**Background**

A rental firm hires out arc welding cells to steel fabricators for weeks or months at a time. It needs a floor-mounted six-axis welding robot arm that carries its own wire feeder and air-cooled torch. Its units are craned from site to site, run by newly trained people, and crashed now and then. The firm already owns the controllers, welding sources and floor plates.

**Goals**

- Reach 1,434 mm from the first axis to the wrist's bending centre.
- Carry 3 kg on the tool flange, torch included, with its mass centre up to 100 mm ahead of the flange and 50 mm aside.
- Turn at 180°/s or more on the three main axes and 350°/s on the three wrist axes.
- Swing at least 150° each way on the floor, and roll the torch at least 180° each way.
- Repeat within ±0.1 mm.
- Weld with 1.2 mm wire at 350 A, 35% arc time.
- After an overrun into the end of travel, need no more than a cheap part that the firm's own fitter can change.
- Keep its position count while unplugged for transport, and through a battery change.

**Constraints**

- 1,200 arms a year.
- Factory cost below €9,000 without controller or welding source.
- No more than 155 kg with feeder and torch.
- Four M16 floor bolts on a 260 mm square.
- Lifting by M12 eyebolts to DIN 580.
- Forearm less than 220 mm wide, so that it enters the customers' fixtures; no cable near the torch may catch on them.
- Supply from the controller: 200 V three-phase, 1.5 kW on average.
- Spatter and grinding dust all round.
- Apart from the wire and contact tip, nothing that a person can touch may carry welding voltage.

# The design

## What the arm must carry

The worst case is the arm stretched level. Estimated masses are 15.6 kg for the lower arm, 24.9 for the elbow with drives and feeder, 9.2 for the forearm, 3.4 for the wrist and 3 for the load. About the shoulder they give 9.81 × (15.6×0.30 + 24.9×0.65 + 9.2×1.0 + 3.4×1.36 + 3×1.57) = 386 N m. About the floor axis the inertia is some 50 kg m². I size for full speed in 0.5 s.

## Getting 1,434 mm of reach

1. **Serial arm, elbow motor at the elbow.** A motor at the shoulder with a push rod would take part of the elbow's 159 N m off the shoulder. But the rod limits how far the arm folds, and the shoulder drive copes without it. The links are 614 mm, then 200 up and 640 forward: 150 + 614 + √(200² + 640²) = 1,434 mm.

2. **One-sided lower arm.** A fork would need a second bearing at both joints. One hollow arm bolts to two reducers from one side, and the motors lie on the other side, on the joint axes.

3. **Aluminium above an iron base.** The turret casting weighs roughly 14 kg. In iron it would gain about 24 kg and break the 155 kg limit. The base moves nothing, so it is cheap grey iron.

## Six drives on 200 V

4. **Cycloidal reducers at S, L and U, strain wave units at R and B.** Low play serves repeatability, and the hollow R unit leaves room for the torch cable. S and L share a reducer, and B and T a 100 W motor, for cost.

| Axis | Needed, N m | Motor × ratio | Reducer | Drive rated / peak | Screwed joint holds |
|---|---|---|---|---|---|
| S | 50×3.84/0.5 = 384 | 648 | 600 | 510 / 1,300 | 1,944 |
| L | 386 + 35×3.49/0.5 = 630 | 1,004 | 600 | 600 / 1,500 | 1,512 |
| U | about 150 | 351 | 245 | 245 / 612 | 676 |
| R | 8.4 load + 2.7 wrist + 6 to accelerate = 17 | 41 | 30 | 26 / 62 | 415 |
| B | 11 + 0.3×7.16/0.5 = 15 | 20 | 16 | 15 / 34 | 72 |
| T | 3×9.81×0.05 = 1.5 | 13.5 | – | 5 / 10 | – |

L and B reach or pass their ratings only while accelerating. The joints hold by friction: at S, 8 × 45 kN × 45 mm × 0.12. Hardened washers spread that load on the aluminium. At S, L, U and R a pilot centres the link and a dowel in a radial slot clocks it, because two round fits would fight each other. The S reducer's bearings also carry about 500 N m of tilt, to be confirmed with the supplier.

## A torch cable that can't snag

5. **Through the arm, not outside it.** An outside cable would wind round the forearm as it rolls. Ours runs through a 40 mm guard tube in the roll axis, between the forearm's prongs and through a 42 mm spindle. It twists up to 350° over about 816 mm and is a wearing part.

6. **Wrist motors across the forearm.** Motors behind the elbow would need nested shafts in that same bore. Lying crosswise, the T motor with its gearhead is 125 mm long and fits the width. Belts in the prongs drive B and T. T goes on through mitre gears and an 18-to-76-tooth pair, whose backlash an eccentric bush sets to 0.04 mm.

## Crashes, spatter and live metal

7. **Stops that give way cheaply.** A stretched overrun at S carries ½ × 50 × 3.84² = 369 J, plus some 70 J from the motor's rotor, geared 120 to 1. A plain 22 mm S355 post bends and is renewed; it should take up to 490 J, at about 15 kN over 33 mm. On that way a motor still driving at its rated 510 N m adds 510 × 33/172 = 98 J, which is too much, so it needs a stronger post, then a test. Its jacket reaches 4 mm under the turret's rim, so a fully round rim would keep a new post out. A flat milled 6 mm deep, turned over the post at S +110°, lets it pass with 2 mm to spare. L and U have screw-in urethane-jacketed posts. R has two buffers bonded to a bar. The forearm's root flange covers them by 68 − 57 = 11 mm, so it has a notch: rolled to +138°, it gives the bar 14.5 mm of room to leave its 11.5 mm deep slot and draw out downward. A shock sensor guards the torch.

8. **Metal covers on gaskets.** Spatter would melt plastic ones.

9. **An insulated torch.** Glass-epoxy parts separate the current path from the frame, the neck wears a glass-fibre sleeve, and an insulator carries the nozzle.

## Making 1,200 a year

- **Base, turret, lower arm, elbow casing, forearm, wrist body:** cored sand castings, milled. Die casting can't take these sand cores, and weldments need too much labour. The shapes get draft, mostly 2 to 5 mm of stock, and chills or risers at heavy places. The aluminium links are heat treated to T6. Milled edges are deburred.
- **Covers:** sand cast with 4 mm walls.
- **Plates, brackets, loop guides:** laser cut; only the feeder bracket is bent.
- **Wrist cap, S motor flange, stop dog, R stop bar:** milled from plate or bar.
- **Shafts, trunnion, bush, sleeves, torch turnings:** turned; the shafts' journals are ground.
- **Spindle and pinion:** pre-hardened 42CrMo4, hobbed last, so no quench distorts the teeth.
- **Torch neck:** bent copper tube.
- **Gaskets, liner and buffers:** steel-rule die.

**Bought:** motors with brakes and multi-turn encoders, reducers, belts, pulleys, mitre gears, bearings, seals, feeder, shock sensor, insulator, contact tip, sockets, clamps and glands.

## Cables and gas

- 350 A at 35% heats like 350 × √0.35 = 207 A. The line up the arm has 48 mm² of copper (4.3 A/mm²), the torch cable 60 mm² (3.5 A/mm²).
- Harness and welding line cross S in two rolling loops inside the base drum, on greased plastic guides.
- The wiring of the upper four motors runs through the lower arm; the welding line, with its gas hose, is clamped outside it.
- Power and encoder plugs differ, so they can't be swapped.

## Assembly and service

1. Line the drum, clamp the loops in it, and fit the stop post and S reducer.
2. Clamp the loops under the hanging turret, lower it, then fit the S motor.
3. Fit the L drive and lower arm.
4. Build the elbow on the bench and bolt it on.
5. Add the forearm with its guard tube.
6. Build the wrist, set the gear mesh, and slide it into the fork. Then fit the B reducer and the trunnion from the two sides.
7. Fit the wrist motors. Their plates slide 6 mm toward the fork, to let the belts over the pulley flanges.
8. Lay the harnesses, then fit covers, feeder and torch.

For service, the S motor lifts and tips out of its open well. The connector plate comes 80 mm off on service loops; behind it sits the screw that holds the S post. The R stop bar's two screws are reached past the rolled forearm, and one of them, turned into the bar's own thread, starts it by 16 − 12 = 4 mm. The bar is then pulled out of its slot by that screw's head. The controller's 5 V supply keeps the encoders alive while the cell is changed.

## Check against the brief

- **Reach:** met, 1,434 mm.
- **Payload:** met on drive torque; the bearings' tilt rating is to be confirmed.
- **Speed:** met, 200°/s or more on the main axes and 410°/s or more at the wrist. The smallest margin is U's: 36.7 rpm × 121 = 4,440 rpm on a 4,500 rpm motor. Bending B also turns T's train, so B and T can't both run flat out in opposing senses; at 350°/s each they can.
- **Travel:** met, ±170° at the floor and ±200° at the torch.
- **Repeatability:** to be tested. Play in T's gears moves the wire tip by about 0.1 mm when T reverses, so seams should be approached from one side.
- **Current:** copper sized as above; temperature to be tested.
- **Overrun:** met for changing the parts: the S post, the L and U posts and the R bar with its buffers all come out with the turret and forearm in place. The S post is too weak if the motor still drives, and the energy that the stops take is to be tested. At L, ½ × 35 × 3.49² = 213 J in a 6 mm jacket puts over 35 kN on a thread in cast aluminium, so that stop first needs a longer cushion and a steel socket. B and T have no hard stop and rely on the controller; they must get stops, unless the buyer agrees to do without.
- **Position count:** met, by the battery, and by the controller's 5 V while the cell is changed. At 0.2 mA the encoders use 1.75 Ah a year; the cell's capacity is to be checked against that.
- **Mass:** met, 137 kg.
- **Floor bolts and eyebolts:** met, with four 18 mm holes on a 260 mm square. One M12 eyebolt is rated at 340 kg and lifts 137.
- **Forearm width:** met, 193 mm over the covers' raised panels.
- **Snagging:** met at the torch by the inner cable path. The cable lies open on top between the prongs, so its bow at full bend is to be tested; if it rises above them, it needs a guard.
- **Supply:** 200 V met; 1.5 kW average to be tested.
- **Spatter and dust:** to be tested.
- **Live parts:** missed at the feeder, which passes the welding current on to the torch cable and has no cover. It must get a closed metal cover, insulated from it and opened only with a tool; the room for it when the arm folds has to be worked out. At the torch met by layout; insulation to be tested.
- **Cost:** not shown; parts and labour have to be priced against €9,000 before release. Sand castings, laser-cut plates and shared reducers and motors serve it.

**Weak spots.** The S loops bend too tightly: the harness bends to about 28 mm where 30 is usual, the welding line to about 36 where 38 is usual. They need a roomier drum or suppler lines, then a life test before release. The L joint holds barely more than its drive's peak, at an assumed friction of 0.12; it needs a steel ring under the screw heads for more preload, or a friction shim. A few thick places in the turret have no chill, so the first casting is to be sectioned.

**Open points.** The model that follows doesn't have these changes yet:

- Feeder cover: holds up release, because live metal can be touched.
- S post, L stop, B and T stops, S loops and L joint: as described above.

design.py (build123d, millimetres) builds the pieces and their assembly, and ends with product, the parts list, where each made piece names the folder of its shop programs. Its other words: bodies: what moves as one, the first standing still; joins: how the copies of a body hold; joints: a tree, each at 0 in the pose drawn; couples: gears, screws, belts and cables; order: each copy with the way it comes from, and how far; show: about six seconds of the product at work; stands: false if it is held, hung or bolted down; mounted: what a wall, door or bench holds; yearly: how many are made in a year; spec: the ratings, loads, sizes and flows of such a product; drives: what moves each axis; tools: tool points with their payload; harnesses: wires and cables with their ends, holds and runs, cut to length. Part 1 of 5:

FILE: design.py
"""Six-axis arc welding robot with a hollow forearm and wrist: 1434 mm reach, 3 kg payload. The axes are S, L, U, R, B and T."""
import functools
import math
from bisect import bisect
from itertools import accumulate
from typing import NamedTuple

from build123d import *


X, Y, Z = Vector(1, 0, 0), Vector(0, 1, 0), Vector(0, 0, 1)
CENTRE = (0, 0)

# ---------------------------------------------------------------- axes and pose
SHOULDER = (150, 450)  # L axis: ahead of S, above the floor
LOWER_ARM = 614
ELBOW_RISE = 200
FOREARM = 640
WRIST_OFFSET = 30  # T axis beside B
FLANGE_X = 186  # tool flange from B
LEAN, RAISE, ROLL, BEND = 34, 21, 9, 74  # lower arm back from upright, forearm above level and rolled, wrist down from straight
ARM_TOP = (LOWER_ARM, 0)  # U axis on the lower arm
ELBOW = (0, -ELBOW_RISE)  # U axis on the elbow casing
FORK = (FOREARM, 0)  # B axis on the forearm
SPINDLE = (0, WRIST_OFFSET)  # T axis on the wrist

# ---------------------------------------------------------------- shop sizes
STOCK = 3  # machining stock on castings
DRAFT = 1.5
BLEND = 10  # where the masses of a casting meet
LEAD_IN = 0.6
LARGEST_DRILL = 25  # larger ones have a flat end
PILOT_PLAY, MILLED_PLAY = 0.03, 0.08  # off the diameter of a turned and a milled spigot
LIP_GRIP = 0.9  # a seal's lip is so much smaller than its shaft
RING_GRIP, RING_PLAY = 0.01, 0.02  # the wrist's bearings are tight on k5 journals and slide in H7 seats
GASKET, GASKET_GAP = 1, 0.85  # under each cover: free and squeezed
PITCH = {3: 0.5, 4: 0.7, 5: 0.8, 6: 1, 8: 1.25, 10: 1.5, 12: 1.75, 16: 1.5, 20: 1.5, 27: 1.5, 32: 1.5}
CLEAR = {3: 3.4, 4: 4.5, 5: 5.5, 6: 6.6, 8: 9, 10: 11}
HEAD = {3: 5.5, 4: 7, 5: 8.5, 6: 10, 8: 13, 10: 16}
KEY = {3: 2.5, 4: 3, 5: 4, 6: 5, 8: 6, 10: 8}
SINK = {3: 6.5, 4: 8, 5: 10, 6: 11, 8: 15, 10: 18}
WASHER = {4: (4.3, 9, 0.8), 6: (6.4, 12, 1.6), 8: (8.4, 16, 1.6), 10: (10.5, 20, 2)}  # ISO 7089: bore, outside, thickness


class Cycloidal(NamedTuple):
    """Diameters and screws of a two-stage cycloidal reducer."""
    flange: float
    case_circle: float
    case_screws: int
    case_thread: int
    body: float
    output: float
    output_circle: float
    output_thread: int
    dowel_r: float
    crank_circle: float
    motor_gap: float  # from the case's seat to the motor's
    shaft: float


class Servo(NamedTuple):
    """Sizes of an AC servo motor; stator, brake and encoder end so far behind the flange."""
    flange: float
    body: float
    pilot: float
    circle: float
    thread: int
    shaft: float
    shaft_length: float
    stator: float
    brake: float
    encoder: float
    cap: float


class Flat(NamedTuple):
    """A milled face that looks along axis."""
    axis: Vector
    level: float
    outline: list
    over: float = STOCK + 1


class Bore(NamedTuple):
    """Round seats sunk from level; cored is what the casting leaves open, and a fit is H7 with a lead-in."""
    axis: Vector
    level: float
    centres: list
    d: float
    depth: float
    cored: float = 0
    fit: bool = False
    over: float = 0


class Holes(NamedTuple):
    """Holes from level: drill, flat (counterbore), ream or tap."""
    axis: Vector
    level: float
    centres: list
    d: float
    depth: float
    kind: str = "drill"
    over: float = 0


class Groove(NamedTuple):
    """An undercut behind a bore, from level inward."""
    axis: Vector
    level: float
    centre: tuple
    d: float
    width: float
    bore: float


class Slot(NamedTuple):
    """A slot between two centres; a fit has finished flanks and a lead-in."""
    axis: Vector
    level: float
    ends: list
    d: float
    depth: float
    fit: bool = False


class Post(NamedTuple):
    """A stopper bolt, whose pin is as thick as its thread, in a urethane jacket."""
    thread: int
    stud: float
    jacket: float
    height: float


def polar(centre, r, angle):
    return centre[0] + r * math.cos(math.radians(angle)), centre[1] + r * math.sin(math.radians(angle))


def bearing_to(start, end):
    return math.degrees(math.atan2(end[1] - start[1], end[0] - start[0]))


def ring(centre, d, count, start=0):
    return [polar(centre, d / 2, start + 360 * k / count) for k in range(count)]


def grid(centre, w, h):
    return [(centre[0] + a * w / 2, centre[1] + b * h / 2) for a, b in ((-1, -1), (1, -1), (1, 1), (-1, 1))]


def oblong(centre, w, h, r):
    return [(u, v, r) for u, v in grid(centre, w, h)]


def hull(*circles):
    """The outline that wraps circles (u, v, radius), given anticlockwise."""
    lines = []
    for (u0, v0, r0), (u1, v1, r1) in zip(circles, circles[1:] + circles[:1]):
        way = math.atan2(v1 - v0, u1 - u0) - math.acos((r0 - r1) / math.hypot(u1 - u0, v1 - v0))
        lines.append((math.cos(way), math.sin(way), u0 * math.cos(way) + v0 * math.sin(way) + r0))
    return [((c * e - b * f) / (a * e - b * d), (a * f - c * d) / (a * e - b * d), circle[2]) for (a, b, c), (d, e, f), circle in zip(lines[-1:] + lines, lines, circles)]


def swung(outline, angle):
    return [(*polar(CENTRE, math.hypot(u, v), math.degrees(math.atan2(v, u)) + angle), *rest) for u, v, *rest in outline]


def sector(inner, outer, start, end, r=3):
    """The outline of part of a ring, between two bearings."""
    count = math.ceil((end - start) / 60)
    step = (end - start) / count
    side = lambda radius: [(*polar(CENTRE, radius / math.cos(math.radians(step / 2)), start + step * (k + 0.5)), radius - 0.1) for k in range(count)]
    tip = lambda radius, angle, sense: (*polar(polar(CENTRE, radius, angle), r + 1, angle + 90 * sense), r)
    return [tip(outer, start, -1), *side(outer), tip(outer, end, 1), tip(inner, end, 1), *side(inner)[::-1], tip(inner, start, -1)]


def belt_span(teeth, small, large):
    """Centre distance of a 3 mm pitch belt."""
    free, step = BELT_PITCH * (teeth - (small + large) / 2), BELT_PITCH * (large - small) / math.pi
    return (free + math.sqrt(free ** 2 - 2 * step ** 2)) / 4


# ---------------------------------------------------------------- drives
BIG = Cycloidal(204, 186, 16, 8, 166, 130, 90, 10, 54, 76, 68, 19)  # S and L
SMALL = Cycloidal(146, 132, 12, 6, 118, 90, 64, 8, 36, 50, 60, 16)  # U
CASE_FLANGE, CASE_HALF, OUTPUT_FACE, OUTPUT_PILOT, OUTPUT_SCREWS = 20, 30, 36, 4, 8
DOWEL, CARRIER_DOWEL = (4, 12), (8, 20)  # diameter and length
DOWEL_OUT, CARRIER_DOWEL_OUT, CARRIER_SLOT_DEPTH = 6, 7.5, 9
DOWEL_OVER, DOWEL_UNDER = 0.01, 0.02  # pins are m6, and the holes that keep them are reamed under size
DOWEL_PLAY, DOWEL_FLOAT = 0.05, 0.5  # a link's dowel slot is so much over the pin's size, and lets it lie so far in or out
S_MOTOR = Servo(130, 112, 110, 145, 8, 19, 38, 78, 112, 148, 70)
L_MOTOR = Servo(130, 118, 110, 145, 8, 19, 38, 84, 112, 148, 70)
U_MOTOR = Servo(100, 94, 80, 115, 6, 16, 32, 70, 98, 128, 66)
R_MOTOR = Servo(60, 58, 50, 70, 4, 8, 21, 44, 68, 88, 42)
WRIST_MOTOR = Servo(42, 40, 30, 46, 4, 8, 25, 52, 80, 100, 38)
GEARHEAD, WRIST_SOCKETS = 25, (-6, 6)
BELT_PITCH, BELT_WIDTH, BELT_LAND, BELT_BACK = 3, 9, 0.38, 0.8
R_BELT, B_BELT, T_BELT = (131, 56, 72), (251, 24, 30), (334, 48, 48)  # teeth of belt, motor pulley, driven pulley
PULLEY_HUB, PULLEY_RIM, PULLEY_FACE = 6, 1.2, 10.3
PULLEY_LENGTH = PULLEY_HUB + 2 * PULLEY_RIM + PULLEY_FACE
PULLEY_MIDDLE = (PULLEY_HUB + PULLEY_LENGTH) / 2
SHAFT, SHAFT_FLAT, JOURNAL, HUB_SEAT = 8, 3.5, 8.005, 7.99  # k5 in the bearings, g6 in the hubs
KEY_W, KEY_LENGTH, KEY_SEAT, KEYWAY = 2, 8, 1.2, 1  # DIN 6885 A, with its depths in shaft and hub
BEARING_D, BEARING_W, SHIM = 22, 7, 0.5  # the T train's 608s; shim rings are chosen to close the mitres' mesh
BEARING_SEAT = BEARING_D + RING_PLAY
PLATE, PANEL_T = 3, 4  # motor plates and battery hatch; connector plate
MODULE, PINION_TEETH, SPINDLE_TEETH, MITRE_TEETH, PRESSURE_ANGLE = 1, 18, 76, 20, 20
THINNING, MESH_SET, ECCENTRIC = 0.035, 0.04, 0.5  # spur teeth are hobbed thin; the eccentric bush closes their centres to 0.04 of backlash
MITRE_BACK, MITRE_PLAY = 19, 0.015  # mounting distance, with the shim ring

# ---------------------------------------------------------------- cable clamps and stops
CLAMP = (36, 13, 14, 26)  # width, height of a half, length, screw spacing
TWIN_CLAMP = (52, 13, 14, 43)
ARM_LOOM, WELD_LINE, LOOM, WRIST_LOOM = 17, 20, 15, 9  # diameters that the clamps grip
POWER_LEAD, SIGNAL_LEAD, WRIST_LEAD = 9, 6, 4.2  # sheathed motor cables
TWIN = ring(CENTRE, 18, 2)
GLAND, SPLIT_GLAND, DRAIN = 32, 20, 16  # the glands are split, and their tapped holes pass the plugs
GLANDS = {"Cable gland": (GLAND, {-4.5: POWER_LEAD, 6: SIGNAL_LEAD}), "Line gland": (GLAND, {0: WELD_LINE}), "Split gland": (SPLIT_GLAND, {0: WRIST_LOOM})}  # thread; place and bore of each hole
L_POST, U_POST = Post(20, 32, 32, 26), Post(16, 22, 28, 24)
L_STOP_R, U_STOP_R = 130, 92
R_STOP_PIN, R_STOP_AT, R_STOP_OUT, R_STOP_ANGLE = (12, 45), (0, 63), 12, 151.5  # the forearm's pin meets a urethane buffer on either side of a bar in the casing
R_BAR_W, R_BAR_T, R_BAR_Z, R_BAR_SCREWS = 14, 12, (-110, -56), [(0, -88), (0, -102)]
R_BAR_JACK, R_BAR_ROLL = (0, -76), 138  # a screw in this thread starts the bar by 4 mm; it is then pulled out into a notch in the forearm's root, with the forearm rolled so far
ZERO_PIN, WITNESS = 5, 3  # S, L and U are zeroed by a pin through two holes; R, B and T have pairs of witness dots
EYE_THREAD, EYE_DEPTH = 12, 22  # for DIN 580 eyebolts and swivel rings, which come off once the robot is bolted down

# ---------------------------------------------------------------- base
FOOT, FOOT_H, FOOT_HOLES, BASE_PARTING = 304, 18, 260, 15
DRUM_R, DRUM_H, DRUM_INSIDE, DRUM_FLOOR = 156, 178, 146, 12
BOX_BACK, BOX_W, BOX_TOP = -255, 200, 158
PANEL = (0, 88)  # middle of the connector plate
S_SEAT, WELL_FLOOR = 148, 100
LOOP_R = 124  # the cable loops lie on this radius
LINER, LINER_R, LINER_ARC, GLIDE_TAPE, TAPE_ARC = 1, (105.5, 142.5), 298, 0.5, 280  # greased plastic lines the loops' floor and walls
SHELF_Z, SHELF_T, SHELF_R, SHELF_ARC, SHELF_SCREWS = 139, 8, (106, 140), 100, ring((-LOOP_R, 0), 28, 2, 90)  # carries the loops' upper runs at the ends of the range
LOOP_GUARD_T, LOOP_GUARD_BORE, LOOP_GUARD_HOLE = 10, BIG.body - 0.1, HEAD[8] + 1  # keeps the loops off the S reducer's screw heads
BASE_CLAMPS, TURRET_CLAMPS = (215, 145), (224, 120)  # bearings of the harness's clamp and the welding line's
TOE_IN = (18, -15)  # the turret's clamps point at the inner wall, along which the loops are pulled
S_BUMPER = (-172, 0)
# An overrun at speed bends the S post in its V-shaped well, at about 15 kN and up to 490 J; the post is then renewed
S_POST_D, S_POST_FOOT, S_POST_ROOT, S_POST_SCREW = 22, 72, 114, (0, 84)
S_JACKET_BORE, S_JACKET_D, S_JACKET_Z, S_SOCKET_D = 20, 32, 162, 48
S_RIM_FLAT, S_RIM_TURN = 154, 110  # a flat on the turret's rim, so far from the axis, lets the post out with S turned so far
S_ZERO_Z = 169
S_GREASE, S_GREASE_X, S_NIPPLE, S_NIPPLE_Y = (40, 113), -101, (-205, 113), (88, 98.2)  # a hose feeds the sump from the box's far wall
HOSE_FITTING, BOX_EYE = 14, (-222, 0)
WEEP_HOLES = ring(CENTRE, 2 * LOOP_R, 4)
PANEL_SCREWS = grid(PANEL, 172, 114)
BOX_FLOOR, EARTH_SCREW, EARTH_LUG, LOCK_WASHER = 24, (-238, -10), 1, 0.6

# ---------------------------------------------------------------- turret
TURRET_Z = S_SEAT + OUTPUT_FACE - OUTPUT_PILOT
TURRET_R = 160
S_MOTOR_Z = S_SEAT + BIG.motor_gap
S_FLANGE_Z, S_FLANGE_PILOT, S_FLANGE_SEAT = 192, 70, 118
SEAT_Y = -26  # seats of the L and U reducers
L_MOTOR_Y, U_MOTOR_Y = SEAT_Y + BIG.motor_gap, SEAT_Y + SMALL.motor_gap
SHOULDER_R = 113
COLUMN = [(214, 10, 128, -72, 84, 3, 0), (250, 30, 140, -58, 88, 3, 0), (285, 48, 176, -46, 90, 3.2, 0), (330, 60, 208, -32, 66, 3.5, 0),
          (380, 72, 234, -23, 40, 4, 0), (440, 76, 254, -20, 26, 4, 0)]  # z, x0, x1, y0, y1, fullness, parting
COLUMN_WEBS = [((105, -61), 130, 32), ((85, 76), 170, 48)]  # middle, length, thickness: under the dome they stand the column on the motor well's side walls
WELL_FILLET, SHIELD_FILLET, SHIELD_BLEND = 14, 18, 12  # where the column meets the well's floor, the shield's inner face and its front
S_DOWEL_TURN = 180  # the S dowel lies at the back, where the flange bends least
SIDE_BOX = [(-100, 192, 14), (38, 192, 14), (64, 236, 14), (64, 304, 14), (-100, 304, 14)]
SIDE_BOX_Y, SIDE_COVER_H = -138, 24
SIDE_BOX_SCREWS = [(-86, 206), (30, 206), (50, 290), (-86, 290)]
HOOD = [(-157, 194, 8), (-58, 194, 8), (-58, 390, 16), (-150, 352, 30)]
HOOD_NEAR = [(-116, 198, 8), (-62, 198, 8), (-62, 322, 16), (-112, 306, 22)]
HOOD_Y = (-100, 34)
HOOD_CLAMP, HOOD_CLAMP_Z, HOOD_CLAMP_ANGLE = (-108, 0), 378, -30
HOOD_GLANDS, HOOD_GLAND_Y = [(-125, 286), (-117, 329)], 36  # for the S and L motors
BOOT_PORT, BOOT_PORT_Z = (8, -108), 298
WELD_PORT, WELD_PORT_Z = polar(CENTRE, 122, 146), 248
DOG_X, DOG_W, DOG_TONGUE, DOG_Z, DOG_SCREWS = 162, 44, 22, (164, 214), ring((0, 198), 22, 2)
DOG_TANG, DOG_PAD_W, DOG_PLAY = 28, 72, 0.05  # the dog sits in a pocket, whose cheeks take the blow
S_OUTLET, S_OUTLET_Z = (0, 71), 204  # old grease leaves above the reducer, beside the motor
S_FLANGE = [*oblong(CENTRE, S_MOTOR.flange, S_MOTOR.flange, 16)[:3], (14, 83, 16), (-14, 83, 16), oblong(CENTRE, S_MOTOR.flange, S_MOTOR.flange, 16)[3]]
LUG_EYE, LUG_EYE_Z = (123, 0), 587  # over the mass centre, with the lower arm upright and the forearm folded 70 degrees down
NEAR_EYE, NEAR_EYE_Y, FAR_EYE, FAR_EYE_Y = (94, 262), -98, (139, 289), 124
EYE_SEAT = 36  # for the eyebolt's 30 collar
COVER_PLUG, COVER_PLUG_D = (-28, 275), 14
COVER_GROOVE = [(-56, 208), (18, 208)]
WINDOW, WINDOW_SIZE, WINDOW_R, WINDOW_X = (0, 243.5), (26, 37), 11, 126  # core print in the column, shut by a bung
L_OUTLET = polar(SHOULDER, 74, 0)  # grease outlet beside the motor

# ---------------------------------------------------------------- lower arm: x along it, z toward its back
HUB_Y = SEAT_Y - OUTPUT_FACE + OUTPUT_PILOT
HUB_R, TOP_HUB_R, HUB_OUT, SCOOP_Y = 92, 70, -97, -90
ARM = [(-58, -99, -72, -52, 52, 3.5, 0), (-20, -116, -67, -77, 77, 3.5, 0), (30, -140, -65, -78, 78, 3.5, 0), (80, -162, -67, -66, 66, 3.5, 0),
       (140, -176, -79, -55, 55, 3.5, 0), (220, -181, -91, -50, 50, 3.5, 0), (320, -182, -97, -48, 48, 3.5, 0), (420, -180, -93, -47, 47, 3.5, 0),
       (480, -172, -81, -48, 48, 3.5, 0), (540, -146, -68, -53, 53, 3.5, 0), (600, -116, -65, -60, 60, 3.5, 0), (648, -99, -71, -46, 46, 3.5, 0)]
ARM_ROOM = [(116, -152, -83, -50, 50, 3.5, 0), (140, -161, -86, -48, 48, 3.5, 0), (220, -175, -97, -44, 44, 3.5, 0), (320, -176, -103, -42, 42, 3.5, 0),
            (420, -165, -99, -41, 41, 3.5, 0), (460, -156, -94, -41, 41, 3.5, 0)]  # the outer wall thickens toward both mouths
LOWER_SCOOP = [(-66, -68, 55), (132, -36, 20), (132, 36, 20), (-66, 68, 55)]
UPPER_SCOOP = [(432, -29, 24), (662, -48, 42), (662, 48, 42), (432, 29, 24)]
ARM_CLAMPS = ((146, -92), (414, -104))  # twin clamps on pads inside the two mouths
LINE_CLAMPS, LINE_CLAMP_Y = (172, 386), -184  # welding line clamps on the outer face
DRIVER_PLUG_Y = (-175.5, -179)
L_LUG, U_LUG, LUG_Y = (106, 137, -30, 4), (LOWER_ARM - 100, LOWER_ARM - 76, -22, 8), -31  # stop lugs: x0, x1, z0, z1, and their tips
L_ZERO, U_ZERO, L_ZERO_LEAN = (128, -13), (LOWER_ARM - 89, -7), 10  # pinned with the arm leaning back so far and the forearm square to it

# ---------------------------------------------------------------- elbow casing: x along R, origin over U
CASING_BACK, CASING_FRONT, CASING_R, LOBE_R, ELBOW_R = 30, 150, 85, 52, 80
R_SEAT, R_OUTPUT, R_INPUT = 128, 156, 80  # faces of the R reducer
R_FLANGE, R_CIRCLE, R_BODY, R_OUTPUT_D, R_OUTPUT_CIRCLE, R_INPUT_D, R_INPUT_CIRCLE, R_BORE = 142, 128, 110, 92, 72, 66, 57, 48
R_MOTOR_ANGLE, R_MOTOR_X, R_PULLEY_X, R_SPAN = -42, 53, 49.5, belt_span(*R_BELT)
R_MOTOR_AT = polar(CENTRE, R_SPAN, R_MOTOR_ANGLE)
R_PLATE, R_PLATE_SCREWS = oblong(CENTRE, 64, 88, 26), 77
BELT_CASE = hull((1, 1, CASING_R - 3), (-1, -1, CASING_R - 3), (*R_MOTOR_AT, LOBE_R - 1))  # seen along R
CASING = hull((0, 0, CASING_R), (-1, -1, CASING_R), (0, -84, 40), (*R_MOTOR_AT, LOBE_R))
BELT_COVER_H, GROMMET_BORE, GROMMET_HOLE = 36, 28, 38
BELT_COVER_SCREWS = swung([polar(CENTRE, 75, a) for a in (80, 147, 213, 280)] + [(R_SPAN + 42, 0)], R_MOTOR_ANGLE)
NECK = [(-30, -240, 12), (42, -254, 30), (138, -156, 30), (138, -40, 12), (38, -40, 12), (38, -160, 12), (-30, -160, 12)]
BELLY = [(60, -70, 14), (62, -184, 18), (136, -184, 18), (136, -70, 14)]
BELLY_Y, BELLY_GLAND = 104, (100, -150)
CHEEK = [(25, 74, 8), (25, -103, 14), (78, -141, 16), (113, -141, 18), (121, 74, 22)]
CHEEK_Y, CHEEK_COVER_H = -90, 56
CHEEK_COVER = [(30, 71, 20), (30, -104, 16), (79, -138, 16), (110, -138, 16), (118, 71, 20)]
CHEEK_SCREWS = [(42, 59), (106, 59), (100, -128), (38.5, -30)]
CHEEK_CLAMP, CHEEK_CLAMP_ANGLE = (67, -97), 55
CHEEK_NOTCH, NOTCH_W, NOTCH_H = polar(CHEEK_CLAMP, -26, CHEEK_CLAMP_ANGLE), 48, 32
FEEDER_PAD_Z, FEEDER_PAD_SCREWS = -118, grid((-27, 17), 18, 18)
TOP_PAD, TOP_PAD_Z = (96, -30), 94  # takes the user's brackets
U_OUTLET, U_OUTLET_X = (9, -242), 63
FEEDER_CLAMP = (-78, -76)
WIRE_CLAMP = (-54, 6)
FEEDER = (-112, -44)  # motor axis
FEEDER_SCREWS = grid((FEEDER[0], -30), 56, 36)
BRACKET_T, BRACKET_BEND, BRACKET_X, BRACKET_Y, BRACKET_DROP = 10, 16, (-172, -9), (-58, 34), 76
STAY = [(-14, -182, 4), (34, -182, 4), (34, -110, 20), (14, 16, 10), (-14, 16, 10)]  # holds the wire conduit in line with the feeder's inlet
STAY_T, STAY_SCREWS, CONDUIT_THREAD = 6, [(10, -146), (10, -172)], 16
FEED_ROLL_R, PRESSURE_ROLL_R = 20, 15

# ---------------------------------------------------------------- forearm
ROOT_X, ROOT_SEAT, ROOT_BORE = R_OUTPUT - OUTPUT_PILOT, 172, 52
GUARD_FLANGE, GUARD_FLANGE_T = 60, 3  # trapped between the forearm and the R reducer
ROOT_BOSS_Z = 78  # round the stop pin
PRONG = [(160, 36, 24), (160, -114, 42), (352, -114, 400), (692, -42, 44), (692, 62, 48), (420, 20, 700)]
GAP_Y, WEB_Y, PAD_Y, RIM_Y, PRONG_COVER_H = 57, 62, 64, 76, 19
PRONG_TIP = [(576, -66.5, 20), *PRONG[3:5], (546, 39.5, 20)]  # raised panel on the covers
TROUGH_Z, BELLY_END, COWL_END, TROUGH_GLAND = -46, 370, 228, (267, 38)
PRONG_SCREWS = [(176, 23), (169, -58), (267, -105), (420, -90), (560, -61), (590, 37), (450, 17), (310, 18)]
PRONG_BOSS, PRONG_FILLET = 10, 10  # the fillet between web and rim feeds the screw bosses while the casting freezes
WRIST_MOTOR_Z = -76
B_MOTOR_AT, T_MOTOR_AT = [(FOREARM - math.sqrt(belt_span(*belt) ** 2 - WRIST_MOTOR_Z ** 2), WRIST_MOTOR_Z) for belt in (B_BELT, T_BELT)]
WRIST_PLATE_SCREWS, BELT_SLACK, BELT_TAKE_UP = 70, 6, 2  # a wrist motor slides so far toward the fork, to let its belt over the flanges, and so far back
SLOT_SHIFT = (BELT_SLACK - BELT_TAKE_UP) / 2
WRIST_PLATE = [(-44, -7, 5), (-21, -22, 5), (21, -22, 5), (44, -7, 5), (44, 7, 5), (21, 22, 5), (-21, 22, 5), (-44, 7, 5)]
FORK_BORE, B_FLANGE, B_CIRCLE, B_OUTPUT_D, B_OUTPUT_Y = 65, 80, 73, 50, 50.5
PULLEY_Y = 70.5

# ---------------------------------------------------------------- wrist: x along T, origin on B
WRIST_Y, WRIST_HUB_R, WRIST_GAP = 53, 31, (-28, 20)
BARREL_R, BARREL_BACK, BARREL_FRONT = 50, 98, 165
NEAR_ARM = [(-8, -27, 8), (125, 2, 8), (125, 52, 8), (-8, 26, 8)]
FAR_ARM = [(-8, -28, 8), (56, -18, 60), (140, -18, 8), (140, 18, 8), (56, 18, 60), (-8, 28, 8)]
TRANSFER = (math.sqrt((MODULE * (PINION_TEETH + SPINDLE_TEETH) / 2 - MESH_SET) ** 2 - WRIST_OFFSET ** 2), 0)
MESH = bearing_to(SPINDLE, TRANSFER)
BUSH, BUSH_D, BUSH_END, PINION_HOUSING_R = polar(TRANSFER, ECCENTRIC, MESH + 90), 26, 140, 18
BUSH_SCREW_X, BUSH_SWING, SADDLE = 135.5, 9, 2  # its screw swings the bush in a slot, from outside, and then clamps it
HUB_CIRCLE = 40
B_SCREWS = ring(CENTRE, HUB_CIRCLE, 6)[1:]
B_DOWEL = polar(CENTRE, HUB_CIRCLE / 2, 0)
TRUNNION_SCREWS = ring(CENTRE, HUB_CIRCLE, 6, 30)[1:5]
TRUNNION_PILOT, TRUNNION_FACE, TRUNNION_END = 28, 69, PULLEY_Y + PULLEY_HUB - SHIM
GEAR_ROOM, GEAR_X, GEAR_FACE = 82, 148, 10
REAR_BEARING_X, FRONT_BEARING_X, TRANSFER_BEARING_X = 110, 162, 124
SPINDLE_SHIM = 0.5  # peeled to set the bearings' preload
CAP_FRONT, CAP_SCREWS = 180, ring(SPINDLE, 90, 6, -10)
CAP = hull((0.1, WRIST_OFFSET + 0.1, BARREL_R), (-0.1, WRIST_OFFSET - 0.1, BARREL_R), (*BUSH, PINION_HOUSING_R))
FLANGE_D, FLANGE_BORE, FLANGE_CIRCLE = 60, 42, 51
SEAL_TRACK = FLANGE_D - 0.1  # 60 d8 from the journal on, so that the bearing passes it freely
WRIST_PLUG, WRIST_PLUG_Y = (152, 14), -51

# ---------------------------------------------------------------- torch, along T
MOUNT_D, MOUNT_END = 88, 222
SENSOR_BACK, SENSOR_END, BOOT_END, NUT_END = 210, 286, 316, 344
SLEEVE_D, NECK_START, NECK_STRAIGHT, NECK_RADIUS, NECK_ANGLE, NECK_END = 17, 306, 72, 80, 30, 54
NECK_D, NECK_WALL = 14, 3  # the conductor inside the sleeve
NECK_SEAT, NECK_SEAT_END, CONDUCTOR_D, NUT_D, COLLAR_END, NUT_SHOULDER = 18, 332, 22, 27, 337, 340
NECK_KEY, NECK_KEY_END, NECK_KEY_PLAY = 4, 313, 0.008
NECK_SEAL_Z, NECK_GROOVE = 324, (16.4, 1.3)  # for an O-ring 16 x 1
NOZZLE_D, NOZZLE_LENGTH, INSULATOR_LENGTH = 22, 46, 14
NOZZLE_THREAD, INSULATOR_THREAD, FINE_PITCH, DIFFUSER_SHOULDER, TIP_START = 18, 12, 1, 4, 31


# ================================================================ shape helpers
def spot(axis, level, u, v):
    """The point (u, v) of a view along axis, at that level."""
    return Vector(level, u, v) if axis.X else Vector(u, level, v) if axis.Y else Vector(u, v, level)


def on(axis, level, centre=CENTRE):
    return Plane(spot(axis, level, *centre), x_dir=Y if axis.X else X, z_dir=axis)


def corners(outline, inset=0.0, least=3):
    """Start, middle, end and signed radius of each corner of an outline of (u, v, radius), moved inward by inset."""
    points, out = [Vector(c[0], c[1]) for c in outline], []
    sense = math.copysign(1, sum(a.cross(b).Z for a, b in zip(points, points[1:] + points[:1])))
    for k, p in enumerate(points):
        a, b = (p - points[k - 1]).normalized(), (points[(k + 1) % len(points)] - p).normalized()
        turn = math.atan2(a.cross(b).Z, a.dot(b))
        side, middle = math.copysign(1, turn), Z.cross(a + b).normalized()
        r = max(outline[k][2] - inset * sense * side, least if inset else 0) if len(outline[k]) > 2 else 0
        p += middle * (sense * inset / math.cos(turn / 2))
        leg = r * abs(math.tan(turn / 2))
        out.append((*((q.X, q.Y) for q in (p - a * leg, p + middle * (side * r * (1 / math.cos(turn / 2) - 1)), p + b * leg)), side * r))
    return out


def rim(outline, axis=Z, level=0.0, inset=0.0):
    """An outline of lines and arcs as a wire."""
    arcs, edges = [[spot(axis, level, *p) for p in corner[:3]] for corner in corners(outline, inset)], []
    for arc, following in zip(arcs, arcs[1:] + arcs[:1]):
        if (arc[2] - arc[0]).length > 1e-6:
            edges.append(Edge.make_three_point_arc(*arc))
        edges.append(Edge.make_line(arc[2], following[0]))
    return Wire(edges)


def prism(outline, axis, start, end, inset=0.0):
    return Solid.extrude(Face(rim(outline, axis, start, inset)), spot(axis, end - start, 0, 0))


def taper(length, draft=DRAFT):
    return abs(length) * math.tan(math.radians(draft))


def slab(outline, axis, low, high, parting=0.0, edge=0.0, inset=0.0, draft=DRAFT, far=None):
    """An outline drawn from the parting to low and high with draft, its free edges rounded; far is another outline at low."""
    levels = sorted({low, high, min(max(parting, low), high)})
    with BuildPart() as part:
        loft([Face(rim(far, axis, v, inset) if far and v == low else rim(outline, axis, v, inset + taper(v - parting, draft))) for v in levels], ruled=True)
        if edge:
            along = spot(axis, 1, 0, 0)
            fillet([e for e in part.edges() for v in {low, high} - {parting} if all(abs((e @ t).dot(along) - v) < 1e-4 for t in (0, 1))], edge)
    return part.part


def turned(profile, axis=Z, centre=CENTRE):
    """A profile of (radius, level) or (radius, level, corner radius) revolved about an axis."""
    plane = on(axis, 0, centre)
    with BuildPart() as part:
        with BuildSketch(Plane(plane.origin, x_dir=plane.x_dir, z_dir=-plane.y_dir)):
            add(Face(rim(profile)))
        revolve(axis=Axis(plane.origin, axis))
    return part.part


def rod(d, start, end, axis=Z, centre=CENTRE):
    return Solid.make_cylinder(d / 2, abs(end - start), on(axis, min(start, end), centre))


def tube(bore, d, start, end, axis=Z, centre=CENTRE):
    return turned([(bore / 2, start), (d / 2, start), (d / 2, end), (bore / 2, end)], axis, centre)


def boss(d, root, tip, axis, centre, draft=2):
    """A drafted boss, d across at its tip."""
    return turned([(0, root), (d / 2 + taper(tip - root, draft), root), (d / 2, tip, 1.5), (0, tip)], axis, centre)


def lug(centre, outline, r=6):
    """The outline of a screw boss that flares into the nearest wall."""
    wall = rim(outline).closest_points(Vector(*centre))[0]
    return [(centre[0] + u, centre[1] + v, corner) for u, v, corner in swung([(-r, -0.7 * r, 0.9 * r), (18, -15, 3), (18, 15, 3), (-r, 0.7 * r, 0.9 * r)], bearing_to(centre, tuple(wall)))]


def section(x, y0, y1, z0, z1, n, mid):
    """A rounded section at x, of fullness n, whose halves lean in from the parting at mid."""
    y, half, edges = (y0 + y1) / 2, (y1 - y0) / 2, []
    for high in (z1 - mid, z0 - mid):
        lean = taper(high, 2)
        turns = [k * math.pi / 400 for k in range(401)]
        rise = [abs(math.sin(t)) ** (2 / n) if 0 < k < 400 else 0 for k, t in enumerate(turns)]
        fine = [Vector(x, y + (half - lean * r) * math.copysign(abs(math.cos(t)) ** (2 / n), math.cos(t)), mid + high * r) for t, r in zip(turns, rise)]
        run = [0, *accumulate((b - a).length for a, b in zip(fine, fine[1:]))]
        spots = [(bisect(run, s := run[-1] * k / 12) - 1, s) for k in range(1, 12)]
        points = [fine[0], *(fine[i] + (fine[i + 1] - fine[i]) * ((s - run[i]) / (run[i + 1] - run[i])) for i, s in spots), fine[-1]]
        ways = [Vector(0, -lean, way * high).normalized() * (run[-1] / 12) for way in (1, -1)]
        edges.append(Edge.make_spline(points, ways, parameters=list(range(13)), scale=False))
    return Wire(edges)


def sculpted(rows, at=Plane.XY, count=20):
    """A smooth solid through rows (x, y0, y1, z0, z1, fullness, parting), lofted at even steps so that it doesn't bulge."""
    steps = [b[0] - a[0] for a, b in zip(rows, rows[1:])]
    rates = [[(v - u) / h for u, v in zip(a, b)] for a, b, h in zip(rows, rows[1:], steps)]
    slopes = [rates[0], *([2 * p * q / (p + q) if p * q > 0 else 0 for p, q in zip(a, b)] for a, b in zip(rates, rates[1:])), rates[-1]]
    wires = []
    for i in range(count):
        s, k = i * sum(steps) / (count - 1), 0
        while k < len(steps) - 1 and s > steps[k]:
            s, k = s - steps[k], k + 1
        t, h = s / steps[k], steps[k]
        wires.append(at * section(*((1 + 2 * t) * (1 - t) ** 2 * a + t * (1 - t) ** 2 * h * p + t * t * (3 - 2 * t) * b + t * t * (t - 1) * h * q
                                    for a, b, p, q in zip(rows[k], rows[k + 1], slopes[k], slopes[k + 1]))))
    return Solid.make_loft(wires)


def tap_drill(d):
    return round(d - PITCH[d] + 0.01, 1)


def removed(cut):
    """The metal that a machined feature takes away."""
    out = sum(cut.axis)
    axis = cut.axis * out
    if isinstance(cut, Flat):
        return [prism(cut.outline, axis, cut.level, cut.level + out * cut.over)]
    if isinstance(cut, Groove):
        return [rod(cut.d, cut.level, cut.level - out * cut.width, axis, cut.centre)]
    if isinstance(cut, Slot):
        middle = [(a + b) / 2 for a, b in zip(*cut.ends)]
        with BuildPart() as slot:
            with BuildSketch(on(axis, cut.level, middle)) as outline:
                SlotCenterToCenter(math.dist(*cut.ends), cut.d, rotation=bearing_to(*cut.ends))
            extrude(outline.sketch, -out * cut.depth)
            if cut.fit:
                with BuildSketch(on(-cut.axis, cut.level, middle)) as mouth:
                    SlotCenterToCenter(math.dist(*cut.ends), cut.d + 2 * LEAD_IN, rotation=-out * bearing_to(*cut.ends))
                extrude(mouth.sketch, LEAD_IN, taper=45)
        return [slot.part]
    r, top = cut.d / 2, -cut.over
    if isinstance(cut, Bore) and cut.fit:
        profile = [(r + LEAD_IN, 0), (r, LEAD_IN), (r, cut.depth), (0, cut.depth)]
    elif isinstance(cut, Bore) or cut.kind == "flat":
        profile = [(r, top), (r, cut.depth), (0, cut.depth)]
    elif cut.kind == "drill":
        profile = [(r, top), (r, cut.depth), (0, cut.depth + 0.6 * r)]
    else:
        core, end = (tap_drill(cut.d) / 2, cut.depth + 3 * PITCH[cut.d]) if cut.kind == "tap" else (r - (0.25 if r > 6.5 else 0.1), cut.depth + 1)
        profile = [(r, top), (r, cut.depth), (core, cut.depth), (core, end), (0, end + 0.6 * core * (2 * core <= LARGEST_DRILL))]
    tool = turned([(u, cut.level - out * v) for u, v in [(0, top), *profile]], axis)
    return [tool.moved(Location(spot(axis, 0, *centre))) for centre in cut.centres]


def finished(blank, cuts, cores=()):
    """A blank less its cores and its machined features."""
    with BuildPart() as part:
        add(blank)
        for core in cores:
            add(core, mode=Mode.SUBTRACT)
        for kind in (Flat, Bore, Groove, Slot, Holes):
            if tools := [solid for cut in cuts.values() if isinstance(cut, kind) for solid in removed(cut)]:
                add(tools, mode=Mode.SUBTRACT)
    return part.part


def case_screws(size, centre=CENTRE):
    return ring(centre, size.case_circle, size.case_screws, 180 / size.case_screws)


def output_screws(size, centre=CENTRE):
    return ring(centre, size.output_circle, OUTPUT_SCREWS, 180 / OUTPUT_SCREWS)


def carrier_dowel(size, centre=CENTRE, turn=0):
    return polar(centre, size.dowel_r, turn)


def dowel_slot(axis, level, pin, d, depth, pilot=CENTRE):
    """The pilot centres a link and the dowel only clocks it, so its slot points at the pilot."""
    return Slot(axis, level, ring(pin, 2 * DOWEL_FLOAT, 2, bearing_to(pilot, pin)), d + DOWEL_PLAY, depth, True)


def witness_dot(axis, level, centre):
    return Holes(axis, level, [centre], WITNESS, 0.5, over=1)


def motor_screws(motor, centre=CENTRE, turn=0):
    return ring(centre, motor.circle, 4, 45 + turn)


def loop_clamp_screws(angles, toe_in=(0, 0)):
    return [p for a, toe in zip(angles, toe_in) for p in ring(polar(CENTRE, LOOP_R, a), CLAMP[3], 2, a + toe)]


# ================================================================ base
@functools.cache
def base_skin():
    with BuildPart() as part:
        add(turned([(0, -30), (DRUM_R + taper(30 + FOOT_H, 1.1), -30), (DRUM_R - taper(DRUM_H - FOOT_H, 1.1), DRUM_H + STOCK), (0, DRUM_H + STOCK)]))
        back, side = BOX_BACK - STOCK - 1, BOX_W / 2
        add(slab([(back, -side, 10), (-60, -side, 10), (-60, side, 10), (back, side, 10)], Z, 9, BOX_TOP, BASE_PARTING, 5, draft=1.1))  # connector box
        fillet(part.edges(Select.NEW), 12)
        add(rod(600, -31, BASE_PARTING - 1), mode=Mode.SUBTRACT)
        add(slab(oblong(CENTRE, FOOT, FOOT, 24), Z, -STOCK, FOOT_H, BASE_PARTING, 2))
        add(boss(30, BOX_TOP - 2, BOX_TOP + 4, Z, BOX_EYE))
        add(slab(oblong(S_BUMPER, 30, 112, 12), Z, S_POST_ROOT, 172, 172, far=oblong(S_BUMPER, 26, 28, 12)), mode=Mode.SUBTRACT)  # the stop post's well
    return part.part


@functools.cache
def base_cores():
    with BuildPart() as core:  # the loops' ring, the reducer's grease well and the connector box
        top, well = S_SEAT + STOCK, BIG.body / 2 - STOCK
        add(turned([(0, WELL_FLOOR + 9), (well - 1, WELL_FLOOR + 9, 6), (well, top), (102, top), (103, DRUM_FLOOR, 2), (DRUM_INSIDE, DRUM_FLOOR, 3),
                    (DRUM_INSIDE, DRUM_H + STOCK), (DRUM_INSIDE - 3, DRUM_H + 35), (0, DRUM_H + 35)]))
        add(prism([(-88, BOX_FLOOR, 34), (88, BOX_FLOOR, 34), (88, 148, 26), (-88, 148, 26)], X, BOX_BACK - 35, -108))
        add([boss(24, BOX_TOP, 126, Z, BOX_EYE), boss(18, -88, S_GREASE_X, X, S_GREASE)], mode=Mode.SUBTRACT)
        add(slab(oblong(S_BUMPER, S_SOCKET_D + 2, 116, 20), Z, S_POST_ROOT - 8, 150, 150, far=oblong(S_BUMPER, S_SOCKET_D + 2, 52, 20)), mode=Mode.SUBTRACT)  # round the stop post
        add(turned([(0, S_POST_FOOT - 14), (S_SOCKET_D / 2, S_POST_FOOT - 14, 12), (S_SOCKET_D / 2, S_POST_ROOT), (0, S_POST_ROOT)], Z, S_BUMPER), mode=Mode.SUBTRACT)
        add(prism([(-150, 150), (-142, 150), (-142, SHELF_Z + STOCK), (-116, SHELF_Z + STOCK), (-116, 130, 4), (-150, 118)], Y, -24, 24), mode=Mode.SUBTRACT)  # ledge for the shelf
    hollow = turned([(0, -30), (140, -30), (143, -STOCK), (142, 2, 2), (95, 2, 4), (91, WELL_FLOOR, 12), (0, WELL_FLOOR)])  # under the pedestal
    return [core.part, hollow + [boss(22, 0, 5, Z, p) for p in WEEP_HOLES]]


BASE_CUTS = {
    "underside": Flat(-Z, 0, oblong(CENTRE, FOOT + 30, FOOT + 30, 26)),
    "floor bolt holes": Holes(-Z, 0, grid(CENTRE, FOOT_HOLES, FOOT_HOLES), 18, FOOT_H + 1),  # their M16 bolts belong to the cell's floor and are left out
    "floor dowel holes": Holes(-Z, 0, [(-143, -96), (143, 96)], 12, 9, "ream"),
    "loop clamp threads": Holes(-Z, 0, loop_clamp_screws(BASE_CLAMPS), 4, DRUM_FLOOR + 2, "tap"),
    "earth thread": Holes(-Z, BASE_PARTING - 1, [EARTH_SCREW], 5, 12, "tap"),
    "weep holes": Holes(-Z, 0, WEEP_HOLES, 6.5, DRUM_FLOOR + 1),
    "grease drain": Holes(-Z, WELL_FLOOR, [CENTRE], DRAIN, 13, "tap"),
    "drum rim": Bore(Z, DRUM_H, [CENTRE], 2 * DRUM_R + 4, 0, 2 * DRUM_INSIDE - 6, over=STOCK + 1),
    "reducer seat": Bore(Z, S_SEAT, [CENTRE], BIG.flange + 6, 0, BIG.body - 12, over=STOCK + 1),
    "reducer pilot": Bore(Z, S_SEAT, [CENTRE], BIG.body, CASE_HALF + 2, BIG.body - 10, True),
    "reducer threads": Holes(Z, S_SEAT, case_screws(BIG), 8, 17, "tap"),
    "eyebolt seat": Bore(Z, BOX_TOP + 2, [BOX_EYE], EYE_SEAT, 0, over=6),
    "stop post socket": Holes(Z, S_POST_ROOT, [S_BUMPER], S_POST_D, S_POST_ROOT - S_POST_FOOT - 0.75, "ream"),
    "stop post screw thread": Holes(-X, S_BUMPER[0] - S_SOCKET_D / 2, [S_POST_SCREW], 6, 16, "tap"),
    "shelf seat": Flat(Z, SHELF_Z, oblong((-127, 0), 28, 72, 11)),
    "shelf threads": Holes(Z, SHELF_Z, SHELF_SCREWS, 4, 14, "tap"),
    "eyebolt thread": Holes(Z, BOX_TOP + 2, [BOX_EYE], EYE_THREAD, EYE_DEPTH, "tap"),
    "connector face": Flat(-X, BOX_BACK, oblong(PANEL, BOX_W + 30, 190, 26), 7),
    "connector plate threads": Holes(-X, BOX_BACK, PANEL_SCREWS, 5, 10, "tap"),
    "grease inlet": Holes(-X, S_GREASE_X - 1, [S_GREASE], tap_drill(6), 39),
    "grease inlet thread": Holes(-X, S_GREASE_X - 1, [S_GREASE], 6, 9, "tap"),
    "grease fitting thread": Holes(Y, BOX_W / 2, [S_NIPPLE], 6, 15, "tap"),
    "zero pin hole": Holes(X, DRUM_R - 2, [(0, S_ZERO_Z)], ZERO_PIN, 10, "ream"),
}


def make_base():
    return finished(base_skin(), BASE_CUTS, base_cores())


# ================================================================ turret
L_BUMPERS = [polar(SHOULDER, L_STOP_R, a) for a in (190, -87)]
MOTOR_WELL = [(-69, 218, 4), (69, 218, WELL_FILLET), (69, 366, 16), (40, 407, 12), (-69, 409, 10)]

@functools.cache
def turret_skin():
    with BuildPart() as part:
        low = TURRET_Z - STOCK - 1.8
        add(Rot(0, 0, 180) * turned([(0, low - 1), (TURRET_R, low - 1), (TURRET_R, 204, 6), (147, 208, 8), (122, 246, 25), (0, 254)]))
        add(slab(grid((0, low + 50), 400, 100), Y, -170, 170, draft=1.1), mode=Mode.INTERSECT)
        add(sculpted(COLUMN, Plane((0, 0, 0), x_dir=Z, z_dir=Y), 12))
        fillet(part.edges(Select.NEW), BLEND)
        add(turned([(0, SEAT_Y - STOCK), (SHOULDER_R - 1, SEAT_Y - STOCK, 4), (SHOULDER_R, 0), (SHOULDER_R - 1, 26, 14), (90, L_MOTOR_Y + STOCK, 3),
                    (0, L_MOTOR_Y + STOCK)], Y, SHOULDER))
        fillet(part.edges(Select.NEW), BLEND)
        add(slab(HOOD, Y, *HOOD_Y, edge=6, far=HOOD_NEAR))
        add(slab(SIDE_BOX, Y, SIDE_BOX_Y - STOCK, 0))
        add(slab([(-98, 250, 8), (60, 250, 8), (52, 366, 20), (-76, 378, 20)], Y, -80, 0, edge=4))  # shield beside the S motor
        add(slab([(104, 545, 6), (156, 545, 6), (150, 592, 7), (106, 588, 7)], Y, -16, 16, edge=4))  # lifting lug
        fillet(part.edges(Select.NEW), BLEND / 2)
        add(slab([(40, 226, 8), (116, 226, 8), (116, 282, 8), (40, 282, 8)], Y, -100, 0, edge=4))  # transport pads
        add(slab([(112, 266, 8), (166, 266, 8), (166, 312, 8), (112, 312, 8)], Y, 0, 126, edge=4))
        fillet(part.edges(Select.NEW), BLEND / 2)
        add(slab([(44, 262, 3), (84, 262, 3), (84, 281, 3), (63.5, 281, SHIELD_BLEND), (61.5, 298, 3), (44, 298, 3)], Y, -94, 0))  # blends the shield into the near pad
        add(slab([(-2, 404, 12), (60, 396, 6), (60, 474, 6), (-2, 447, 18)], Y, SEAT_Y - STOCK, 18, edge=3))  # rear stop lug
        add(slab(oblong((HOOD_CLAMP[0], HOOD_CLAMP_Z - 17), 44, 40, 5), Y, -12, 12, edge=3))
        add(slab(oblong((DOG_X - 17, 200), 40, 46, 5), Y, -DOG_PAD_W / 2, DOG_PAD_W / 2, edge=3))
        add([boss(42, 0, SEAT_Y - STOCK, Y, L_BUMPERS[1]), *(boss(42, 20, HOOD_GLAND_Y + 2, Y, p) for p in HOOD_GLANDS)])
        add(slab(oblong((WELD_PORT[0] + 2, WELD_PORT_Z - 21), 56, 50, 8), Y, 0, WELD_PORT[1] + 24, edge=4))  # seat of the welding line's gland
    return part.part


@functools.cache
def turret_cores():
    with BuildPart() as duct:  # ring under the dome, hood, side box and column
        add(turned([(0, 150), (145, 150), (146, 198, 3), (141, 202, 5), (117, 238, 10), (60, 243), (60, TURRET_Z - STOCK), (0, TURRET_Z - STOCK)]))
        add([prism(S_FLANGE, Z, TURRET_Z - STOCK, 260, -12), prism(oblong((0, 49), 153, 252, 2), Z, 209, 260)], mode=Mode.SUBTRACT)
        add(slab([(-148, 196, 6), (-77, 196, 6), (-77, 368, 10), (-142, 342, 22)], Y, -92, 26,
                 far=[(-110, 200, 6), (-78, 200, 6), (-78, 312, 10), (-106, 302, 14)]))
        add(slab([(-90, 202, 24), (33, 202, 30), (54, 239, 20), (54, 294, 24), (-90, 294, 24)], Y, SIDE_BOX_Y - 45, -78, -78))
        add(prism([(78, 215, 6), (112, 215, 6), (150, 295, 12), (140, 322, 10), (78, 326, 10)], Y, -20, 52))
        add(prism([(90, 270, 6), (148, 270, 10), (200, 346, 10), (90, 346, 10)], Y, -3, 34))
        add(slab(oblong((148, WINDOW[1]), 104, WINDOW_SIZE[1], 13), Y, -WINDOW_SIZE[0] / 2, WINDOW_SIZE[0] / 2, edge=WINDOW_R))
        add([rod(14, SIDE_BOX_Y - STOCK, SIDE_BOX_Y + 18, Y, p) for p in SIDE_BOX_SCREWS[:2]], mode=Mode.SUBTRACT)
        add([rod(44, TURRET_Z - STOCK, 240, Z, polar(CENTRE, LOOP_R + 5, a)) for a in TURRET_CLAMPS], mode=Mode.SUBTRACT)
        add([prism(oblong(c, w, h, 3), Z, TURRET_Z - STOCK, top) for c, w, h, top in (((112, 0), 90, 24, 216), ((128, 0), 56, DOG_PAD_W - 8, 222))], mode=Mode.SUBTRACT)  # rib behind the stop dog
        add([prism(oblong(*web, 3), Z, TURRET_Z - STOCK, 260) for web in COLUMN_WEBS], mode=Mode.SUBTRACT)
        add(prism(oblong((0, SIDE_BOX_Y - 8), 160, 30, 3), Z, 186, 203), mode=Mode.SUBTRACT)  # sill under the side cover
        add(rod(40, SEAT_Y, SEAT_Y + L_POST.stud - 2, Y, L_BUMPERS[1]), mode=Mode.SUBTRACT)
    corner = prism([(40, -71), (68, -69, SHIELD_FILLET), (72, -40), (80, -80)], Z, 210, 298)
    well = slab(MOTOR_WELL, Y, -70, 175, draft=1.1, inset=-1.5) - corner + prism(S_FLANGE, Z, S_FLANGE_Z + STOCK, 232, -3.5)
    gear = turned([(0, -70), (76, -70), (BIG.body / 2 - STOCK, SEAT_Y - STOCK), (BIG.body / 2 - STOCK, 12, 6), (52, 22, 6), (52, L_MOTOR_Y + STOCK), (49, 85), (0, 85)], Y, SHOULDER)
    return [duct.part, well, gear]


TURRET_CUTS = {
    "underside": Flat(-Z, TURRET_Z, oblong(CENTRE, 350, 350, 150), 7),
    "carrier pilot": Bore(-Z, TURRET_Z, [CENTRE], BIG.output, OUTPUT_PILOT, fit=True),
    "motor flange pilot": Bore(-Z, TURRET_Z + OUTPUT_PILOT, [CENTRE], S_FLANGE_PILOT, 12, fit=True),
    "motor flange seat": Groove(-Z, S_FLANGE_Z, CENTRE, S_FLANGE_SEAT + 2, 4, S_FLANGE_PILOT),
    "carrier screw holes": Holes(-Z, TURRET_Z + OUTPUT_PILOT, output_screws(BIG), CLEAR[10], 12),
    "carrier dowel slot": dowel_slot(-Z, TURRET_Z + OUTPUT_PILOT, carrier_dowel(BIG, turn=S_DOWEL_TURN), CARRIER_DOWEL[0], CARRIER_SLOT_DEPTH),
    "loop clamp threads": Holes(-Z, TURRET_Z, loop_clamp_screws(TURRET_CLAMPS, TOE_IN), 4, 10, "tap"),
    "stop dog pocket": Flat(-Z, DOG_Z[1], oblong((DOG_X, 0), 2 * DOG_TANG, DOG_W, 6.5), DOG_Z[1] - TURRET_Z + 1),
    "stop post flat": Flat(-Z, DOG_Z[1], swung(oblong((S_RIM_FLAT + 10, 0), 20, 120, 8), 180 - S_RIM_TURN), DOG_Z[1] - TURRET_Z + 1),
    "line gland seat": Holes(Z, WELD_PORT_Z, [WELD_PORT], 44, 0, "flat", 5),
    "line gland thread": Holes(Z, WELD_PORT_Z, [WELD_PORT], GLAND, 14, "tap"),
    "welding line port": Bore(-Z, TURRET_Z + 18, [WELD_PORT], 36, WELD_PORT_Z - TURRET_Z - 29),
    "boot seat": Bore(Z, BOOT_PORT_Z, [BOOT_PORT], 52, 0, over=5),
    "boot port": Bore(Z, BOOT_PORT_Z, [BOOT_PORT], 44, 9),
    "hood clamp seat": Flat(Z, HOOD_CLAMP_Z, oblong(HOOD_CLAMP, 50, 40, 11), 6),
    "hood clamp threads": Holes(Z, HOOD_CLAMP_Z, ring(HOOD_CLAMP, CLAMP[3], 2, HOOD_CLAMP_ANGLE), 4, 10, "tap"),
    "eyebolt seat": Bore(Z, LUG_EYE_Z, [LUG_EYE], 72, 0, over=6),
    "eyebolt thread": Holes(Z, LUG_EYE_Z, [LUG_EYE], EYE_THREAD, EYE_DEPTH, "tap"),
    "near transport pad": Bore(-Y, NEAR_EYE_Y, [NEAR_EYE], EYE_SEAT, 0, over=STOCK),
    "near transport thread": Holes(-Y, NEAR_EYE_Y, [NEAR_EYE], EYE_THREAD, EYE_DEPTH, "tap"),
    "far transport pad": Bore(Y, FAR_EYE_Y, [FAR_EYE], EYE_SEAT, 0, over=STOCK),
    "far transport thread": Holes(Y, FAR_EYE_Y, [FAR_EYE], EYE_THREAD, EYE_DEPTH, "tap"),
    "zero pin hole": Holes(-Y, -17, [polar(SHOULDER, math.hypot(*L_ZERO), bearing_to(CENTRE, L_ZERO) + 90 + L_ZERO_LEAN)], ZERO_PIN, 34, "ream"),
    "L reducer seat": Bore(-Y, SEAT_Y, [SHOULDER], 2 * SHOULDER_R + 4, 0, BIG.body - 12, over=7),
    "L reducer pilot": Bore(-Y, SEAT_Y, [SHOULDER], BIG.body, CASE_HALF + 2, BIG.body - 10, True),
    "L motor pilot": Bore(-Y, L_MOTOR_Y - 24, [SHOULDER], L_MOTOR.pilot, 28, 100),
    "L reducer threads": Holes(-Y, SEAT_Y, case_screws(BIG, SHOULDER), 8, 17, "tap"),
    "bumper seats": Bore(-Y, SEAT_Y, L_BUMPERS, 56, 0, over=20),
    "bumper threads": Holes(-Y, SEAT_Y, L_BUMPERS, L_POST.thread, L_POST.stud + 2, "tap"),
    "side box face": Flat(-Y, SIDE_BOX_Y, [(-108, 192, 11), (42, 192, 11), (72, 238, 11), (72, 312, 11), (-108, 312, 11)], 24),
    "side cover threads": Holes(-Y, SIDE_BOX_Y, SIDE_BOX_SCREWS, 4, 11, "tap"),
    "L motor seat": Bore(Y, L_MOTOR_Y, [SHOULDER], 190, 0, 100, over=10),
    "L motor threads": Holes(Y, L_MOTOR_Y, motor_screws(L_MOTOR, SHOULDER), 8, 15, "tap"),
    "grease outlet": Holes(Y, L_MOTOR_Y, [L_OUTLET], tap_drill(6), 32),
    "grease outlet thread": Holes(Y, L_MOTOR_Y, [L_OUTLET], 6, 8, "tap"),
    "gland seats": Bore(Y, HOOD_GLAND_Y, HOOD_GLANDS, 46, 0, over=STOCK),
    "gland threads": Holes(Y, HOOD_GLAND_Y, HOOD_GLANDS, GLAND, 13, "tap"),
    "stop dog seat": Flat(X, DOG_X, oblong((0, 200), DOG_PAD_W + 24, 52, 11)),
    "stop dog threads": Holes(X, DOG_X - DOG_TANG, DOG_SCREWS, 10, 24, "tap"),
}


def make_turret():
    return finished(turret_skin(), TURRET_CUTS, turret_cores())


# ================================================================ lower arm
ARM_CLAMP_SCREWS = [ring((x, 0), TWIN_CLAMP[3], 2, 90) for x, _ in ARM_CLAMPS]


@functools.cache
def lower_arm_skin():
    stock = slab(grid((LOWER_ARM / 2, HUB_Y + STOCK - 49.5), 900, 100), Z, -100, 100, draft=1.1)
    with BuildPart() as part:
        add(sculpted(ARM, count=26))
        for centre, r in ((CENTRE, HUB_R), (ARM_TOP, TOP_HUB_R)):
            add(turned([(0, -40), (r, -40), (r, HUB_OUT + 4, 9), (0, HUB_OUT)], Y, centre) & stock)
        add([slab([(x0, -92, 3), (x1, -92, 3), (x1, LUG_Y, 4), (x0, LUG_Y, 4)], Z, z0, z1, edge=2) for x0, x1, z0, z1 in (L_LUG, U_LUG)])
        add([slab(oblong((x, LINE_CLAMP_Y + 10), 24, 24, 5), Z, -23, 23, edge=3) for x in LINE_CLAMPS])
    return part.part


@functools.cache
def lower_arm_cores():
    with BuildPart() as core:
        add(sculpted(ARM_ROOM, count=14))
        add(prism(LOWER_SCOOP, Y, -215, SCOOP_Y))
        add(prism(UPPER_SCOOP, Y, -215, SCOOP_Y) - prism([(400, -112), (492, SCOOP_Y), (492, -60), (400, -60)], Z, -60, 60))  # its floor ramps into the hollow
        add([prism(oblong((x, y + 10), 22, 20, 3), Z, -60, 60) for x, y in ARM_CLAMPS], mode=Mode.SUBTRACT)
    return [core.part]


LOWER_ARM_CUTS = {
    "shoulder face": Bore(Y, HUB_Y, [CENTRE], 2 * HUB_R + 4, 0, over=STOCK + 1),
    "elbow face": Bore(Y, HUB_Y, [ARM_TOP], 2 * TOP_HUB_R + 4, 0, over=STOCK + 1),
    "L carrier pilot": Bore(Y, HUB_Y, [CENTRE], BIG.output, OUTPUT_PILOT, fit=True),
    "U carrier pilot": Bore(Y, HUB_Y, [ARM_TOP], SMALL.output, OUTPUT_PILOT, fit=True),
    "L screw holes": Holes(Y, HUB_Y - OUTPUT_PILOT, output_screws(BIG), CLEAR[10], 20),
    "U screw holes": Holes(Y, HUB_Y - OUTPUT_PILOT, output_screws(SMALL, ARM_TOP), CLEAR[8], 21),
    "L dowel slot": dowel_slot(Y, HUB_Y - OUTPUT_PILOT, carrier_dowel(BIG), CARRIER_DOWEL[0], CARRIER_SLOT_DEPTH),
    "U dowel slot": dowel_slot(Y, HUB_Y - OUTPUT_PILOT, carrier_dowel(SMALL, ARM_TOP), CARRIER_DOWEL[0], CARRIER_SLOT_DEPTH, ARM_TOP),
    "zero pin holes": Holes(Y, LUG_Y, [L_ZERO, U_ZERO], ZERO_PIN, 8, "ream"),
    "L counterbores": Holes(-Y, SCOOP_Y, output_screws(BIG), WASHER[10][1] + 2, 11 + WASHER[10][2], "flat", 1),
    "U counterbores": Holes(-Y, SCOOP_Y, output_screws(SMALL, ARM_TOP), WASHER[8][1] + 2, 9 + WASHER[8][2], "flat", 1),
    "grease ports": Holes(Y, HUB_Y - OUTPUT_PILOT, [CENTRE, ARM_TOP], 6, 31, "tap"),
    "twin clamp threads, foot": Holes(Y, -78, ARM_CLAMP_SCREWS[0], 4, 17, "tap"),
    "twin clamp threads, head": Holes(Y, -91, ARM_CLAMP_SCREWS[1], 4, 16, "tap"),
    "driver holes": Holes(-Y, -181, sum(ARM_CLAMP_SCREWS, []), SINK[4], 23, "flat"),
    "line clamp seats": Bore(-Y, LINE_CLAMP_Y, [(x, 0) for x in LINE_CLAMPS], 56, 0, over=STOCK),
    "line clamp threads": Holes(-Y, LINE_CLAMP_Y, [p for x in LINE_CLAMPS for p in ring((x, 0), CLAMP[3], 2, 90)], 4, 18, "tap"),
}


def make_lower_arm():
    return finished(lower_arm_skin(), LOWER_ARM_CUTS, lower_arm_cores())


# ================================================================ elbow casing
U_BUMPERS = [polar(ELBOW, U_STOP_R, a) for a in (19.5, 104.5)]
U_EAR = (-U_ZERO[1], U_ZERO[0] - LOWER_ARM - ELBOW_RISE)
CHEEK_CLAMP_SCREWS = ring(CHEEK_CLAMP, TWIN_CLAMP[3], 2, CHEEK_CLAMP_ANGLE + 90)
R_SCREWS, ROOT_SCREWS = ring(CENTRE, R_CIRCLE, 8, 22.5), ring(CENTRE, R_OUTPUT_CIRCLE, 8, 22.5)
ROOT_DOWEL = polar(CENTRE, R_OUTPUT_CIRCLE / 2, 90)
R_FLANGE_FACE = R_SEAT + 10
R_BAR_X = R_FLANGE_FACE + 0.5
